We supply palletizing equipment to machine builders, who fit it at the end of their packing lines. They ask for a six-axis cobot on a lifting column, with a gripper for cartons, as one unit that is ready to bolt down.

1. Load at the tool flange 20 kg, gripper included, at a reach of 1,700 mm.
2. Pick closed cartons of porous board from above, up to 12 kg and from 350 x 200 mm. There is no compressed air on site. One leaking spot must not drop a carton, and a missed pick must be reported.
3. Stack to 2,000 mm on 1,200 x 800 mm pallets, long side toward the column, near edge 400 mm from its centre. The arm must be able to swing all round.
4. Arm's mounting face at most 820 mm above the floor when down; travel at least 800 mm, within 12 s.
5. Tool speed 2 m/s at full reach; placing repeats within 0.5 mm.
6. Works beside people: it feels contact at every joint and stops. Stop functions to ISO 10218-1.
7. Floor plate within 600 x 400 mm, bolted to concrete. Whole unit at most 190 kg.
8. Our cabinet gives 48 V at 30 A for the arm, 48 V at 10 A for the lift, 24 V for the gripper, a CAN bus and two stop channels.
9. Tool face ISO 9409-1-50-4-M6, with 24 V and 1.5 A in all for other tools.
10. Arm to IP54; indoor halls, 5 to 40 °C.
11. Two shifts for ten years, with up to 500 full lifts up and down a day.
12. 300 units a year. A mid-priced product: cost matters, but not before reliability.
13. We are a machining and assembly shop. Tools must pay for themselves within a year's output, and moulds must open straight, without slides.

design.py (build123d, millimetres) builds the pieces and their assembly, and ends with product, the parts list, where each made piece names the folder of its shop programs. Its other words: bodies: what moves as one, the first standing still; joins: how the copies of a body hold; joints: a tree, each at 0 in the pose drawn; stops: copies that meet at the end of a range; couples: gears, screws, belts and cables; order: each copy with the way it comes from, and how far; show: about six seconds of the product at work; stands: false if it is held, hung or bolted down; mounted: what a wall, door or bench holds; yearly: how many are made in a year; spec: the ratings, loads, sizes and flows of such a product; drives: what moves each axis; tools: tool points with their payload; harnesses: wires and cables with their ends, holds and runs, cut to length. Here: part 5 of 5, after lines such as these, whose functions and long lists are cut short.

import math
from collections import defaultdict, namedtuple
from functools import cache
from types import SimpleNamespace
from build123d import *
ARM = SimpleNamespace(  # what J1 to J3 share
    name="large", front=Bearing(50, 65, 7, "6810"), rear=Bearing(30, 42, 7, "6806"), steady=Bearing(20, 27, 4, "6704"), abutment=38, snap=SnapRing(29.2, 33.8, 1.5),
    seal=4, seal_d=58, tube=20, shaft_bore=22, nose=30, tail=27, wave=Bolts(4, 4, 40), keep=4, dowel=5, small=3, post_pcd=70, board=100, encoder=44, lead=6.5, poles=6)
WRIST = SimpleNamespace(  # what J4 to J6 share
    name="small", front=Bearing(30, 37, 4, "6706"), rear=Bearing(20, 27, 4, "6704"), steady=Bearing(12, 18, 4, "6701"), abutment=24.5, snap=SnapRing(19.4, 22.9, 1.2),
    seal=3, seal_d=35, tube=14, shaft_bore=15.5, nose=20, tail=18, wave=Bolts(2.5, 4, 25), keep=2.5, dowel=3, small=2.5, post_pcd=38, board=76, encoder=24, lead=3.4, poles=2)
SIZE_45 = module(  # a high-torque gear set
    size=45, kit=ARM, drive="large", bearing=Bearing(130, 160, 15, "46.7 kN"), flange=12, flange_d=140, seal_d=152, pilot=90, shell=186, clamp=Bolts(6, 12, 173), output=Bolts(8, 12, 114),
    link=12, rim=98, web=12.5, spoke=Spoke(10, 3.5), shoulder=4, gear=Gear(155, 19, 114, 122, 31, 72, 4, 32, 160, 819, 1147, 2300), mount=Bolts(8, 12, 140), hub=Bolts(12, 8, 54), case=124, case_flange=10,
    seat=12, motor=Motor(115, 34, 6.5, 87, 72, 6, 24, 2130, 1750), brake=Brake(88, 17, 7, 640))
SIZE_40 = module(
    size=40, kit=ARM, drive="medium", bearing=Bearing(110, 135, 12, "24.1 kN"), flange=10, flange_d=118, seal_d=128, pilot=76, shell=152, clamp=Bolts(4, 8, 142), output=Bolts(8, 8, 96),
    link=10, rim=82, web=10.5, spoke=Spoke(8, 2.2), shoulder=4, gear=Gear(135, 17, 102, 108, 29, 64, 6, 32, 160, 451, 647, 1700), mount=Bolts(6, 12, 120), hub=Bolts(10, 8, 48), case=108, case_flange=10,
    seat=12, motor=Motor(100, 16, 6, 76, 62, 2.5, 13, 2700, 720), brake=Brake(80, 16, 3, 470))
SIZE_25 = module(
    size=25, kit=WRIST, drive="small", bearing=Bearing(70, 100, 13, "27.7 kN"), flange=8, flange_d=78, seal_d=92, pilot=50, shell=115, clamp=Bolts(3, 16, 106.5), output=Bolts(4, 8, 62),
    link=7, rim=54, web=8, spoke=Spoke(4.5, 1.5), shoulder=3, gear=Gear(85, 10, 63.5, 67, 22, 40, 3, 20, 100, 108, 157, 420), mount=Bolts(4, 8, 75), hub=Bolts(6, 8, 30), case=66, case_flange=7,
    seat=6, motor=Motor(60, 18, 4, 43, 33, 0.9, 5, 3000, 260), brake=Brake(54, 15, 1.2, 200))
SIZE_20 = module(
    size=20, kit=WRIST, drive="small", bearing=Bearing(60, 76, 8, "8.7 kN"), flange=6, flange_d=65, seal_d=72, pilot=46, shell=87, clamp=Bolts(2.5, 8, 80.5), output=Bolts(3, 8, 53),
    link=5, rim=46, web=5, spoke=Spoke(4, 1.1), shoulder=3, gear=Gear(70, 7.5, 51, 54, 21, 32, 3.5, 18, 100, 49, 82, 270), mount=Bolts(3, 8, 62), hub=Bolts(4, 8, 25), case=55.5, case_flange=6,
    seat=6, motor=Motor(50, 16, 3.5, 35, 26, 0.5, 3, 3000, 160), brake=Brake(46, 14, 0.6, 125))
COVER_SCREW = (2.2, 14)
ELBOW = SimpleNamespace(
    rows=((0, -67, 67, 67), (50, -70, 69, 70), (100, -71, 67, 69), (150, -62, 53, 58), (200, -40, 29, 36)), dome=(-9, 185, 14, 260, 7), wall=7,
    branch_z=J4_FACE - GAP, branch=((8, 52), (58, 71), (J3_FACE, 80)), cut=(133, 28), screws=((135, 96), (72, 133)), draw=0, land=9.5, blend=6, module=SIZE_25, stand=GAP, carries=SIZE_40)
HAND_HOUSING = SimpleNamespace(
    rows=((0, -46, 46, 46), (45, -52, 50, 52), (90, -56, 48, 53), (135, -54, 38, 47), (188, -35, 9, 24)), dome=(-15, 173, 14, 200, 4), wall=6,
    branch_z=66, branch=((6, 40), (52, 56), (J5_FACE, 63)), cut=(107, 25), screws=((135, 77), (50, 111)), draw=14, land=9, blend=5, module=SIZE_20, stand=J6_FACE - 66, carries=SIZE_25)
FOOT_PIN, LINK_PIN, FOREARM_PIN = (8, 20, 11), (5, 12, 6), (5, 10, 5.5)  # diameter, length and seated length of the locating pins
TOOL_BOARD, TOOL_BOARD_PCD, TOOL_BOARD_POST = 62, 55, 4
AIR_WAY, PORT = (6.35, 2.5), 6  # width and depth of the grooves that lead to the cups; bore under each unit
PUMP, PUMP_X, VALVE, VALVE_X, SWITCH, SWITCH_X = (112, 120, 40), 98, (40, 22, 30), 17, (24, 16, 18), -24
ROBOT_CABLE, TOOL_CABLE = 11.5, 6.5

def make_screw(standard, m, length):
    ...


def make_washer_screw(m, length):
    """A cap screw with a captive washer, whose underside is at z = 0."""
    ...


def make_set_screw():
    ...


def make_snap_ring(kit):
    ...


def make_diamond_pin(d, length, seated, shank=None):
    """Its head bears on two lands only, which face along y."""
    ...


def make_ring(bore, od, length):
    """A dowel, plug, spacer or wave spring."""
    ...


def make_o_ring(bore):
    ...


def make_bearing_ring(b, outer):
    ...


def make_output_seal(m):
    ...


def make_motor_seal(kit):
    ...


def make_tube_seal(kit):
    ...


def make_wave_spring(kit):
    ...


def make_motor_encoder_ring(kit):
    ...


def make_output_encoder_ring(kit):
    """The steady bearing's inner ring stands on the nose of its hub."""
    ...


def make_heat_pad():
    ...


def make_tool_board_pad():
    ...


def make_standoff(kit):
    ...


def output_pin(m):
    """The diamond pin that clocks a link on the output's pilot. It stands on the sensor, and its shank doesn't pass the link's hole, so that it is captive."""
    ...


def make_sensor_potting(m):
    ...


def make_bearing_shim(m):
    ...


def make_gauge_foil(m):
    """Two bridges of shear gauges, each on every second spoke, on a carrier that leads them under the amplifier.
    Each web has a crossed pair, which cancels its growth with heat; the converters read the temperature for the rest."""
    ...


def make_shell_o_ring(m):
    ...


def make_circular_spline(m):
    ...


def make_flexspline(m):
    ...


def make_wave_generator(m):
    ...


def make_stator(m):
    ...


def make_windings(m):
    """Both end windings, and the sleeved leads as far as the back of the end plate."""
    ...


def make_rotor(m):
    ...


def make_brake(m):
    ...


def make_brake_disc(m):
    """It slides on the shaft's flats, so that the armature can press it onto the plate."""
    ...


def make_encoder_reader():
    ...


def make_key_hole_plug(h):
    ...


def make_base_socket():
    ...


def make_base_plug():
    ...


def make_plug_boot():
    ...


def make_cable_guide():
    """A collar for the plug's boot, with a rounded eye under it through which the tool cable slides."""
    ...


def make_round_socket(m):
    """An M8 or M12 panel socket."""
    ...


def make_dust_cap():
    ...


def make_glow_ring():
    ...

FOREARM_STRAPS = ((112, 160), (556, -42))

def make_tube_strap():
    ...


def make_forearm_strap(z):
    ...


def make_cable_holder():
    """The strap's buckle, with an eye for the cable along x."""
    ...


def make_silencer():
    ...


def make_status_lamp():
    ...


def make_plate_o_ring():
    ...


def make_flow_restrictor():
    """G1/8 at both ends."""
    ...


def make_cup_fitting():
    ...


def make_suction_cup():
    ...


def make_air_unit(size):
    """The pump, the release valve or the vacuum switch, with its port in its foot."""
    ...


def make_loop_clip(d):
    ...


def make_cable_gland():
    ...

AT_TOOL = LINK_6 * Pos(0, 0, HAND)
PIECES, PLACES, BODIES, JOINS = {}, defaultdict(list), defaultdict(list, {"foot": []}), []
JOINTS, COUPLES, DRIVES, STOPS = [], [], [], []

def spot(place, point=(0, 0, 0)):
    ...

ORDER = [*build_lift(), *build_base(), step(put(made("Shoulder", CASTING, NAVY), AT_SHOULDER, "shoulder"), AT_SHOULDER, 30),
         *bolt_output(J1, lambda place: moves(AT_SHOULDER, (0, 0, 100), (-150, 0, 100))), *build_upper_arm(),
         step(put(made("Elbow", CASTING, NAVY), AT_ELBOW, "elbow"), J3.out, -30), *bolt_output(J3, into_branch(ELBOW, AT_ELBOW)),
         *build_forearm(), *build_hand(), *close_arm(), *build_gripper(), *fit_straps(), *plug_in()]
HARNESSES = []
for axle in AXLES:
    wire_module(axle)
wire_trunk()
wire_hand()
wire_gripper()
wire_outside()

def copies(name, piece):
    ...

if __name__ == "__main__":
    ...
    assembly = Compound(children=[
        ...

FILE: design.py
        *copies("Robot cable clip", make_loop_clip(ROBOT_CABLE)),  # Robot cable clip
        *copies("Tool cable clip", make_loop_clip(TOOL_CABLE)),  # Tool cable clip
        *copies("Cable gland", make_cable_gland()),  # Cable gland
        *copies("Base socket", make_base_socket()),  # Base socket
        *copies("Gauge foil 45", make_gauge_foil(SIZE_45)),  # Gauge foil 45
        *copies("Sensor potting 45", make_sensor_potting(SIZE_45)),  # Sensor potting 45
        *copies("Bearing shim 45", make_bearing_shim(SIZE_45)),  # Bearing shim 45
        *copies("Tube O-ring large", make_o_ring(ARM.tube)),  # Tube O-ring large
        *copies("Bearing 130x160 outer ring", make_bearing_ring(SIZE_45.bearing, True)),  # Bearing 130x160 outer ring
        *copies("Bearing 130x160 inner ring", make_bearing_ring(SIZE_45.bearing, False)),  # Bearing 130x160 inner ring
        *copies("Shaft seal 140", make_output_seal(SIZE_45)),  # Shaft seal 140
        *copies("Flexspline 45", make_flexspline(SIZE_45)),  # Flexspline 45
        *copies("Circular spline 45", make_circular_spline(SIZE_45)),  # Circular spline 45
        *copies("Shaft seal 50", make_motor_seal(ARM)),  # Shaft seal 50
        *copies("Stator 45 fast", make_stator(SIZE_45)),  # Stator 45 fast
        *copies("Windings 45 fast", make_windings(SIZE_45)),  # Windings 45 fast
        *copies("Rotor 45 fast", make_rotor(SIZE_45)),  # Rotor 45 fast
        *copies("Stator 45", make_stator(SIZE_45)),  # Stator 45
        *copies("Windings 45", make_windings(SIZE_45)),  # Windings 45
        *copies("Rotor 45", make_rotor(SIZE_45)),  # Rotor 45
        *copies("Bearing 50x65 outer ring", make_bearing_ring(ARM.front, True)),  # Bearing 50x65 outer ring
        *copies("Bearing 50x65 inner ring", make_bearing_ring(ARM.front, False)),  # Bearing 50x65 inner ring
        *copies("Bearing 30x42 outer ring", make_bearing_ring(ARM.rear, True)),  # Bearing 30x42 outer ring
        *copies("Bearing 30x42 inner ring", make_bearing_ring(ARM.rear, False)),  # Bearing 30x42 inner ring
        *copies("Wave spring large", make_wave_spring(ARM)),  # Wave spring large
        *copies("Snap ring 30", make_snap_ring(ARM)),  # Snap ring 30
        *copies("Wave generator 45", make_wave_generator(SIZE_45)),  # Wave generator 45
        *copies("Shaft seal 20", make_tube_seal(ARM)),  # Shaft seal 20
        *copies("Brake 45", make_brake(SIZE_45)),  # Brake 45
        *copies("Brake disc 45", make_brake_disc(SIZE_45)),  # Brake disc 45
        *copies("Motor encoder ring large", make_motor_encoder_ring(ARM)),  # Motor encoder ring large
        *copies("Output encoder ring large", make_output_encoder_ring(ARM)),  # Output encoder ring large
        *copies("Encoder reader", make_encoder_reader()),  # Encoder reader
        *copies("Set screw", make_set_screw()),  # Set screw
        *copies("Shell O-ring 45", make_shell_o_ring(SIZE_45)),  # Shell O-ring 45
        *copies("Standoff large", make_standoff(ARM)),  # Standoff large
        *copies("Heat pad", make_heat_pad()),  # Heat pad
        *copies("Gauge foil 40", make_gauge_foil(SIZE_40)),  # Gauge foil 40
        *copies("Sensor potting 40", make_sensor_potting(SIZE_40)),  # Sensor potting 40
        *copies("Bearing shim 40", make_bearing_shim(SIZE_40)),  # Bearing shim 40
        *copies("Bearing 110x135 outer ring", make_bearing_ring(SIZE_40.bearing, True)),  # Bearing 110x135 outer ring
        *copies("Bearing 110x135 inner ring", make_bearing_ring(SIZE_40.bearing, False)),  # Bearing 110x135 inner ring
        *copies("Shaft seal 118", make_output_seal(SIZE_40)),  # Shaft seal 118
        *copies("Flexspline 40", make_flexspline(SIZE_40)),  # Flexspline 40
        *copies("Circular spline 40", make_circular_spline(SIZE_40)),  # Circular spline 40
        *copies("Stator 40", make_stator(SIZE_40)),  # Stator 40
        *copies("Windings 40", make_windings(SIZE_40)),  # Windings 40
        *copies("Rotor 40", make_rotor(SIZE_40)),  # Rotor 40
        *copies("Wave generator 40", make_wave_generator(SIZE_40)),  # Wave generator 40
        *copies("Brake 40", make_brake(SIZE_40)),  # Brake 40
        *copies("Brake disc 40", make_brake_disc(SIZE_40)),  # Brake disc 40
        *copies("Shell O-ring 40", make_shell_o_ring(SIZE_40)),  # Shell O-ring 40
        *copies("Gauge foil 25", make_gauge_foil(SIZE_25)),  # Gauge foil 25
        *copies("Sensor potting 25", make_sensor_potting(SIZE_25)),  # Sensor potting 25
        *copies("Bearing shim 25", make_bearing_shim(SIZE_25)),  # Bearing shim 25
        *copies("Tube O-ring small", make_o_ring(WRIST.tube)),  # Tube O-ring small
        *copies("Bearing 70x100 outer ring", make_bearing_ring(SIZE_25.bearing, True)),  # Bearing 70x100 outer ring
        *copies("Bearing 70x100 inner ring", make_bearing_ring(SIZE_25.bearing, False)),  # Bearing 70x100 inner ring
        *copies("Shaft seal 78", make_output_seal(SIZE_25)),  # Shaft seal 78
        *copies("Flexspline 25", make_flexspline(SIZE_25)),  # Flexspline 25
        *copies("Circular spline 25", make_circular_spline(SIZE_25)),  # Circular spline 25
        *copies("Shaft seal 30", make_motor_seal(WRIST)),  # Shaft seal 30
        *copies("Stator 25", make_stator(SIZE_25)),  # Stator 25
        *copies("Windings 25", make_windings(SIZE_25)),  # Windings 25
        *copies("Rotor 25", make_rotor(SIZE_25)),  # Rotor 25
        *copies("Bearing 30x37 outer ring", make_bearing_ring(WRIST.front, True)),  # Bearing 30x37 outer ring
        *copies("Bearing 30x37 inner ring", make_bearing_ring(WRIST.front, False)),  # Bearing 30x37 inner ring
        *copies("Bearing 20x27 outer ring", make_bearing_ring(WRIST.rear, True)),  # Bearing 20x27 outer ring
        *copies("Bearing 20x27 inner ring", make_bearing_ring(WRIST.rear, False)),  # Bearing 20x27 inner ring
        *copies("Bearing 12x18 outer ring", make_bearing_ring(WRIST.steady, True)),  # Bearing 12x18 outer ring
        *copies("Bearing 12x18 inner ring", make_bearing_ring(WRIST.steady, False)),  # Bearing 12x18 inner ring
        *copies("Wave spring small", make_wave_spring(WRIST)),  # Wave spring small
        *copies("Snap ring 20", make_snap_ring(WRIST)),  # Snap ring 20
        *copies("Wave generator 25", make_wave_generator(SIZE_25)),  # Wave generator 25
        *copies("Shaft seal 14", make_tube_seal(WRIST)),  # Shaft seal 14
        *copies("Brake 25", make_brake(SIZE_25)),  # Brake 25
        *copies("Brake disc 25", make_brake_disc(SIZE_25)),  # Brake disc 25
        *copies("Motor encoder ring small", make_motor_encoder_ring(WRIST)),  # Motor encoder ring small
        *copies("Output encoder ring small", make_output_encoder_ring(WRIST)),  # Output encoder ring small
        *copies("Shell O-ring 25", make_shell_o_ring(SIZE_25)),  # Shell O-ring 25
        *copies("Standoff small", make_standoff(WRIST)),  # Standoff small
        *copies("Glow ring", make_glow_ring()),  # Glow ring
        *copies("Gauge foil 20", make_gauge_foil(SIZE_20)),  # Gauge foil 20
        *copies("Sensor potting 20", make_sensor_potting(SIZE_20)),  # Sensor potting 20
        *copies("Bearing shim 20", make_bearing_shim(SIZE_20)),  # Bearing shim 20
        *copies("Bearing 60x76 outer ring", make_bearing_ring(SIZE_20.bearing, True)),  # Bearing 60x76 outer ring
        *copies("Bearing 60x76 inner ring", make_bearing_ring(SIZE_20.bearing, False)),  # Bearing 60x76 inner ring
        *copies("Shaft seal 65", make_output_seal(SIZE_20)),  # Shaft seal 65
        *copies("Flexspline 20", make_flexspline(SIZE_20)),  # Flexspline 20
        *copies("Circular spline 20", make_circular_spline(SIZE_20)),  # Circular spline 20
        *copies("Stator 20", make_stator(SIZE_20)),  # Stator 20
        *copies("Windings 20", make_windings(SIZE_20)),  # Windings 20
        *copies("Rotor 20", make_rotor(SIZE_20)),  # Rotor 20
        *copies("Wave generator 20", make_wave_generator(SIZE_20)),  # Wave generator 20
        *copies("Brake 20", make_brake(SIZE_20)),  # Brake 20
        *copies("Brake disc 20", make_brake_disc(SIZE_20)),  # Brake disc 20
        *copies("Shell O-ring 20", make_shell_o_ring(SIZE_20)),  # Shell O-ring 20
        *copies("Tool board pad", make_tool_board_pad()),  # Tool board pad
        *copies("Board spacer", make_ring(2.2, 4, TOOL_BOARD_POST)),  # Board spacer
        *copies("Tool socket", make_round_socket(8)),  # Tool socket
        *copies("Dust cap", make_dust_cap()),  # Dust cap
        *copies("Cover screw", make_screw("ISO7050", *COVER_SCREW)),  # Cover screw
        *copies("Elbow key hole plug", make_key_hole_plug(ELBOW)),  # Elbow key hole plug
        *copies("Hand key hole plug", make_key_hole_plug(HAND_HOUSING)),  # Hand key hole plug
        *copies("Silencer", make_silencer()),  # Silencer
        *copies("Status lamp", make_status_lamp()),  # Status lamp
        *copies("Gripper socket", make_round_socket(12)),  # Gripper socket
        *copies("Port O-ring", make_o_ring(PORT + 1)),  # Port O-ring
        *copies("Vacuum pump", make_air_unit(PUMP)),  # Vacuum pump
        *copies("Release valve", make_air_unit(VALVE)),  # Release valve
        *copies("Vacuum switch", make_air_unit(SWITCH)),  # Vacuum switch
        *copies("Flow restrictor", make_flow_restrictor()),  # Flow restrictor
        *copies("Cup fitting", make_cup_fitting()),  # Cup fitting
        *copies("Suction cup", make_suction_cup()),  # Suction cup
        *copies("Plate O-ring", make_plate_o_ring()),  # Plate O-ring
        *copies("Tube strap", make_tube_strap()),  # Tube strap
        *copies("Cable holder", make_cable_holder()),  # Cable holder
        *copies("Upper forearm strap", make_forearm_strap(FOREARM_STRAPS[0][0])),  # Upper forearm strap
        *copies("Lower forearm strap", make_forearm_strap(FOREARM_STRAPS[1][0])),  # Lower forearm strap
        *copies("Base plug", make_base_plug()),  # Base plug
        *copies("Cable guide", make_cable_guide()),  # Cable guide
        *copies("Plug boot", make_plug_boot()),  # Plug boot
        *copies("Button screw M3x8", make_screw("ISO7380", 3, 8)),  # Button screw M3x8
        *copies("Button screw M4x10", make_screw("ISO7380", 4, 10)),  # Button screw M4x10
        *copies("Button screw M4x12", make_screw("ISO7380", 4, 12)),  # Button screw M4x12
        *copies("Button screw M5x10", make_screw("ISO7380", 5, 10)),  # Button screw M5x10
        *copies("Button screw M6x12", make_screw("ISO7380", 6, 12)),  # Button screw M6x12
        *copies("Cap screw M2x5", make_screw("ISO4762", 2, 5)),  # Cap screw M2x5
        *copies("Cap screw M2x10", make_screw("ISO4762", 2, 10)),  # Cap screw M2x10
        *copies("Cap screw M2.5x6", make_screw("ISO4762", 2.5, 6)),  # Cap screw M2.5x6
        *copies("Cap screw M2.5x8", make_screw("ISO4762", 2.5, 8)),  # Cap screw M2.5x8
        *copies("Cap screw M2.5x10", make_screw("ISO4762", 2.5, 10)),  # Cap screw M2.5x10
        *copies("Cap screw M2.5x16", make_screw("ISO4762", 2.5, 16)),  # Cap screw M2.5x16
        *copies("Cap screw M3x10", make_screw("ISO4762", 3, 10)),  # Cap screw M3x10
        *copies("Cap screw M3x12", make_screw("ISO4762", 3, 12)),  # Cap screw M3x12
        *copies("Cap screw M3x16", make_screw("ISO4762", 3, 16)),  # Cap screw M3x16
        *copies("Cap screw M3x35", make_screw("ISO4762", 3, 35)),  # Cap screw M3x35
        *copies("Cap screw M4x8", make_screw("ISO4762", 4, 8)),  # Cap screw M4x8
        *copies("Cap screw M4x12", make_screw("ISO4762", 4, 12)),  # Cap screw M4x12
        *copies("Cap screw M4x16", make_screw("ISO4762", 4, 16)),  # Cap screw M4x16
        *copies("Cap screw M5x16", make_screw("ISO4762", 5, 16)),  # Cap screw M5x16
        *copies("Cap screw M6x10", make_screw("ISO4762", 6, 10)),  # Cap screw M6x10
        *copies("Cap screw M6x16", make_screw("ISO4762", 6, 16)),  # Cap screw M6x16
        *copies("Cap screw M6x20", make_screw("ISO4762", 6, 20)),  # Cap screw M6x20
        *copies("Cap screw M6x25", make_screw("ISO4762", 6, 25)),  # Cap screw M6x25
        *copies("Cap screw M6x70", make_screw("ISO4762", 6, 70)),  # Cap screw M6x70
        *copies("Cap screw M8x30", make_screw("ISO4762", 8, 30)),  # Cap screw M8x30
        *copies("Cap screw M10x16", make_screw("ISO4762", 10, 16)),  # Cap screw M10x16
        *copies("Cap screw M10x25", make_screw("ISO4762", 10, 25)),  # Cap screw M10x25
        *copies("Cap screw M10x35", make_screw("ISO4762", 10, 35)),  # Cap screw M10x35
        *copies("Cap screw M12x16", make_screw("ISO4762", 12, 16)),  # Cap screw M12x16
        *copies("Cap screw M12x35", make_screw("ISO4762", 12, 35)),  # Cap screw M12x35
        *copies("Countersunk screw M2.5x20", make_screw("ISO10642", 2.5, 20)),  # Countersunk screw M2.5x20
        *copies("Countersunk screw M3x8", make_screw("ISO10642", 3, 8)),  # Countersunk screw M3x8
        *copies("Countersunk screw M3x10", make_screw("ISO10642", 3, 10)),  # Countersunk screw M3x10
        *copies("Countersunk screw M4x12", make_screw("ISO10642", 4, 12)),  # Countersunk screw M4x12
        *copies("Countersunk screw M4x35", make_screw("ISO10642", 4, 35)),  # Countersunk screw M4x35
        *copies("Countersunk screw M5x12", make_screw("ISO10642", 5, 12)),  # Countersunk screw M5x12
        *copies("Countersunk screw M5x16", make_screw("ISO10642", 5, 16)),  # Countersunk screw M5x16
        *copies("Countersunk screw M6x35", make_screw("ISO10642", 6, 35)),  # Countersunk screw M6x35
        *copies("Dowel 4x10", make_ring(0, 4, 10)),  # Dowel 4x10
        *copies("Dowel 5x10", make_ring(0, 5, 10)),  # Dowel 5x10
        *copies("Dowel 5x12", make_ring(0, 5, 12)),  # Dowel 5x12
        *copies("Dowel 6x12", make_ring(0, 6, 12)),  # Dowel 6x12
        *copies("Dowel 8x12", make_ring(0, 8, 12)),  # Dowel 8x12
        *copies("Dowel 8x20", make_ring(0, 8, 20)),  # Dowel 8x20
        *copies("Diamond pin 3x10", make_diamond_pin(*output_pin(SIZE_20))),  # Diamond pin 3x10
        *copies("Diamond pin 3x12", make_diamond_pin(*output_pin(SIZE_25))),  # Diamond pin 3x12
        *copies("Diamond pin 5x10", make_diamond_pin(*FOREARM_PIN)),  # Diamond pin 5x10
        *copies("Diamond pin 5x12", make_diamond_pin(*LINK_PIN)),  # Diamond pin 5x12
        *copies("Diamond pin 5x16", make_diamond_pin(*output_pin(SIZE_40))),  # Diamond pin 5x16
        *copies("Diamond pin 5x18", make_diamond_pin(*output_pin(SIZE_45))),  # Diamond pin 5x18
        *copies("Diamond pin 8x20", make_diamond_pin(*FOOT_PIN)),  # Diamond pin 8x20

        *copies("Tapping screw 2.2x6.5", make_screw("TAPPING", 2.2, 6.5)),  # Tapping screw 2.2x6.5
        *copies("Tapping screw 2.9x13", make_screw("TAPPING", 2.9, 13)),  # Tapping screw 2.9x13
        *copies("Washer cap screw M3x25", make_washer_screw(3, 25)),  # Washer cap screw M3x25
        *copies("Washer cap screw M4x20", make_washer_screw(4, 20)),  # Washer cap screw M4x20
        *copies("Washer cap screw M4x30", make_washer_screw(4, 30)),  # Washer cap screw M4x30
        *copies("Washer cap screw M5x20", make_washer_screw(5, 20)),  # Washer cap screw M5x20
        *copies("Washer cap screw M6x50", make_washer_screw(6, 50)),  # Washer cap screw M6x50
        *copies("Washer cap screw M8x30", make_washer_screw(8, 30)),  # Washer cap screw M8x30
        *copies("Washer cap screw M8x35", make_washer_screw(8, 35)),  # Washer cap screw M8x35
        *copies("Washer cap screw M8x55", make_washer_screw(8, 55)),  # Washer cap screw M8x55
    ])

product = {
    "name": "Palletizing cobot on a lift column",
    "yearly": 300,
    "pieces": PIECES,
    "bodies": dict(BODIES),
    "joins": JOINS,
    "joints": JOINTS,
    "couples": COUPLES,
    "stops": STOPS,
    "drives": DRIVES,
    "tools": [{"on": "Tool plate-1", "at": spot(AT_TOOL), "payload_kg": 20}],
    "order": ORDER,
    "harnesses": HARNESSES,
    "stands": False,
    "mounted": ["Foot plate-1"],
    "show": [
        {"move": {"J2": -12, "J3": -6, "J5": 18}, "seconds": 0.8},
        {"move": {"lift": 230, "J1": -100, "J2": -22, "J3": 4, "J4": 25, "J5": 18, "J6": -60}, "seconds": 4.6},
        {"move": {"J1": -130, "J2": 4, "J3": -28, "J4": 0, "J5": 24, "J6": -70}, "seconds": 1.2},
        {"move": {"lift": 100, "J1": 0, "J2": -8, "J3": 0, "J5": 8, "J6": 0}, "seconds": 2.6}],
    "spec": {"grams": 164000,
             "volts": 48, "watts": 1940,  # arm, brakes, lift and gripper together at full work
             "ip": 54,  # the arm's
             "mates": [["Tool plate-1", "PCD 50"]]},
}
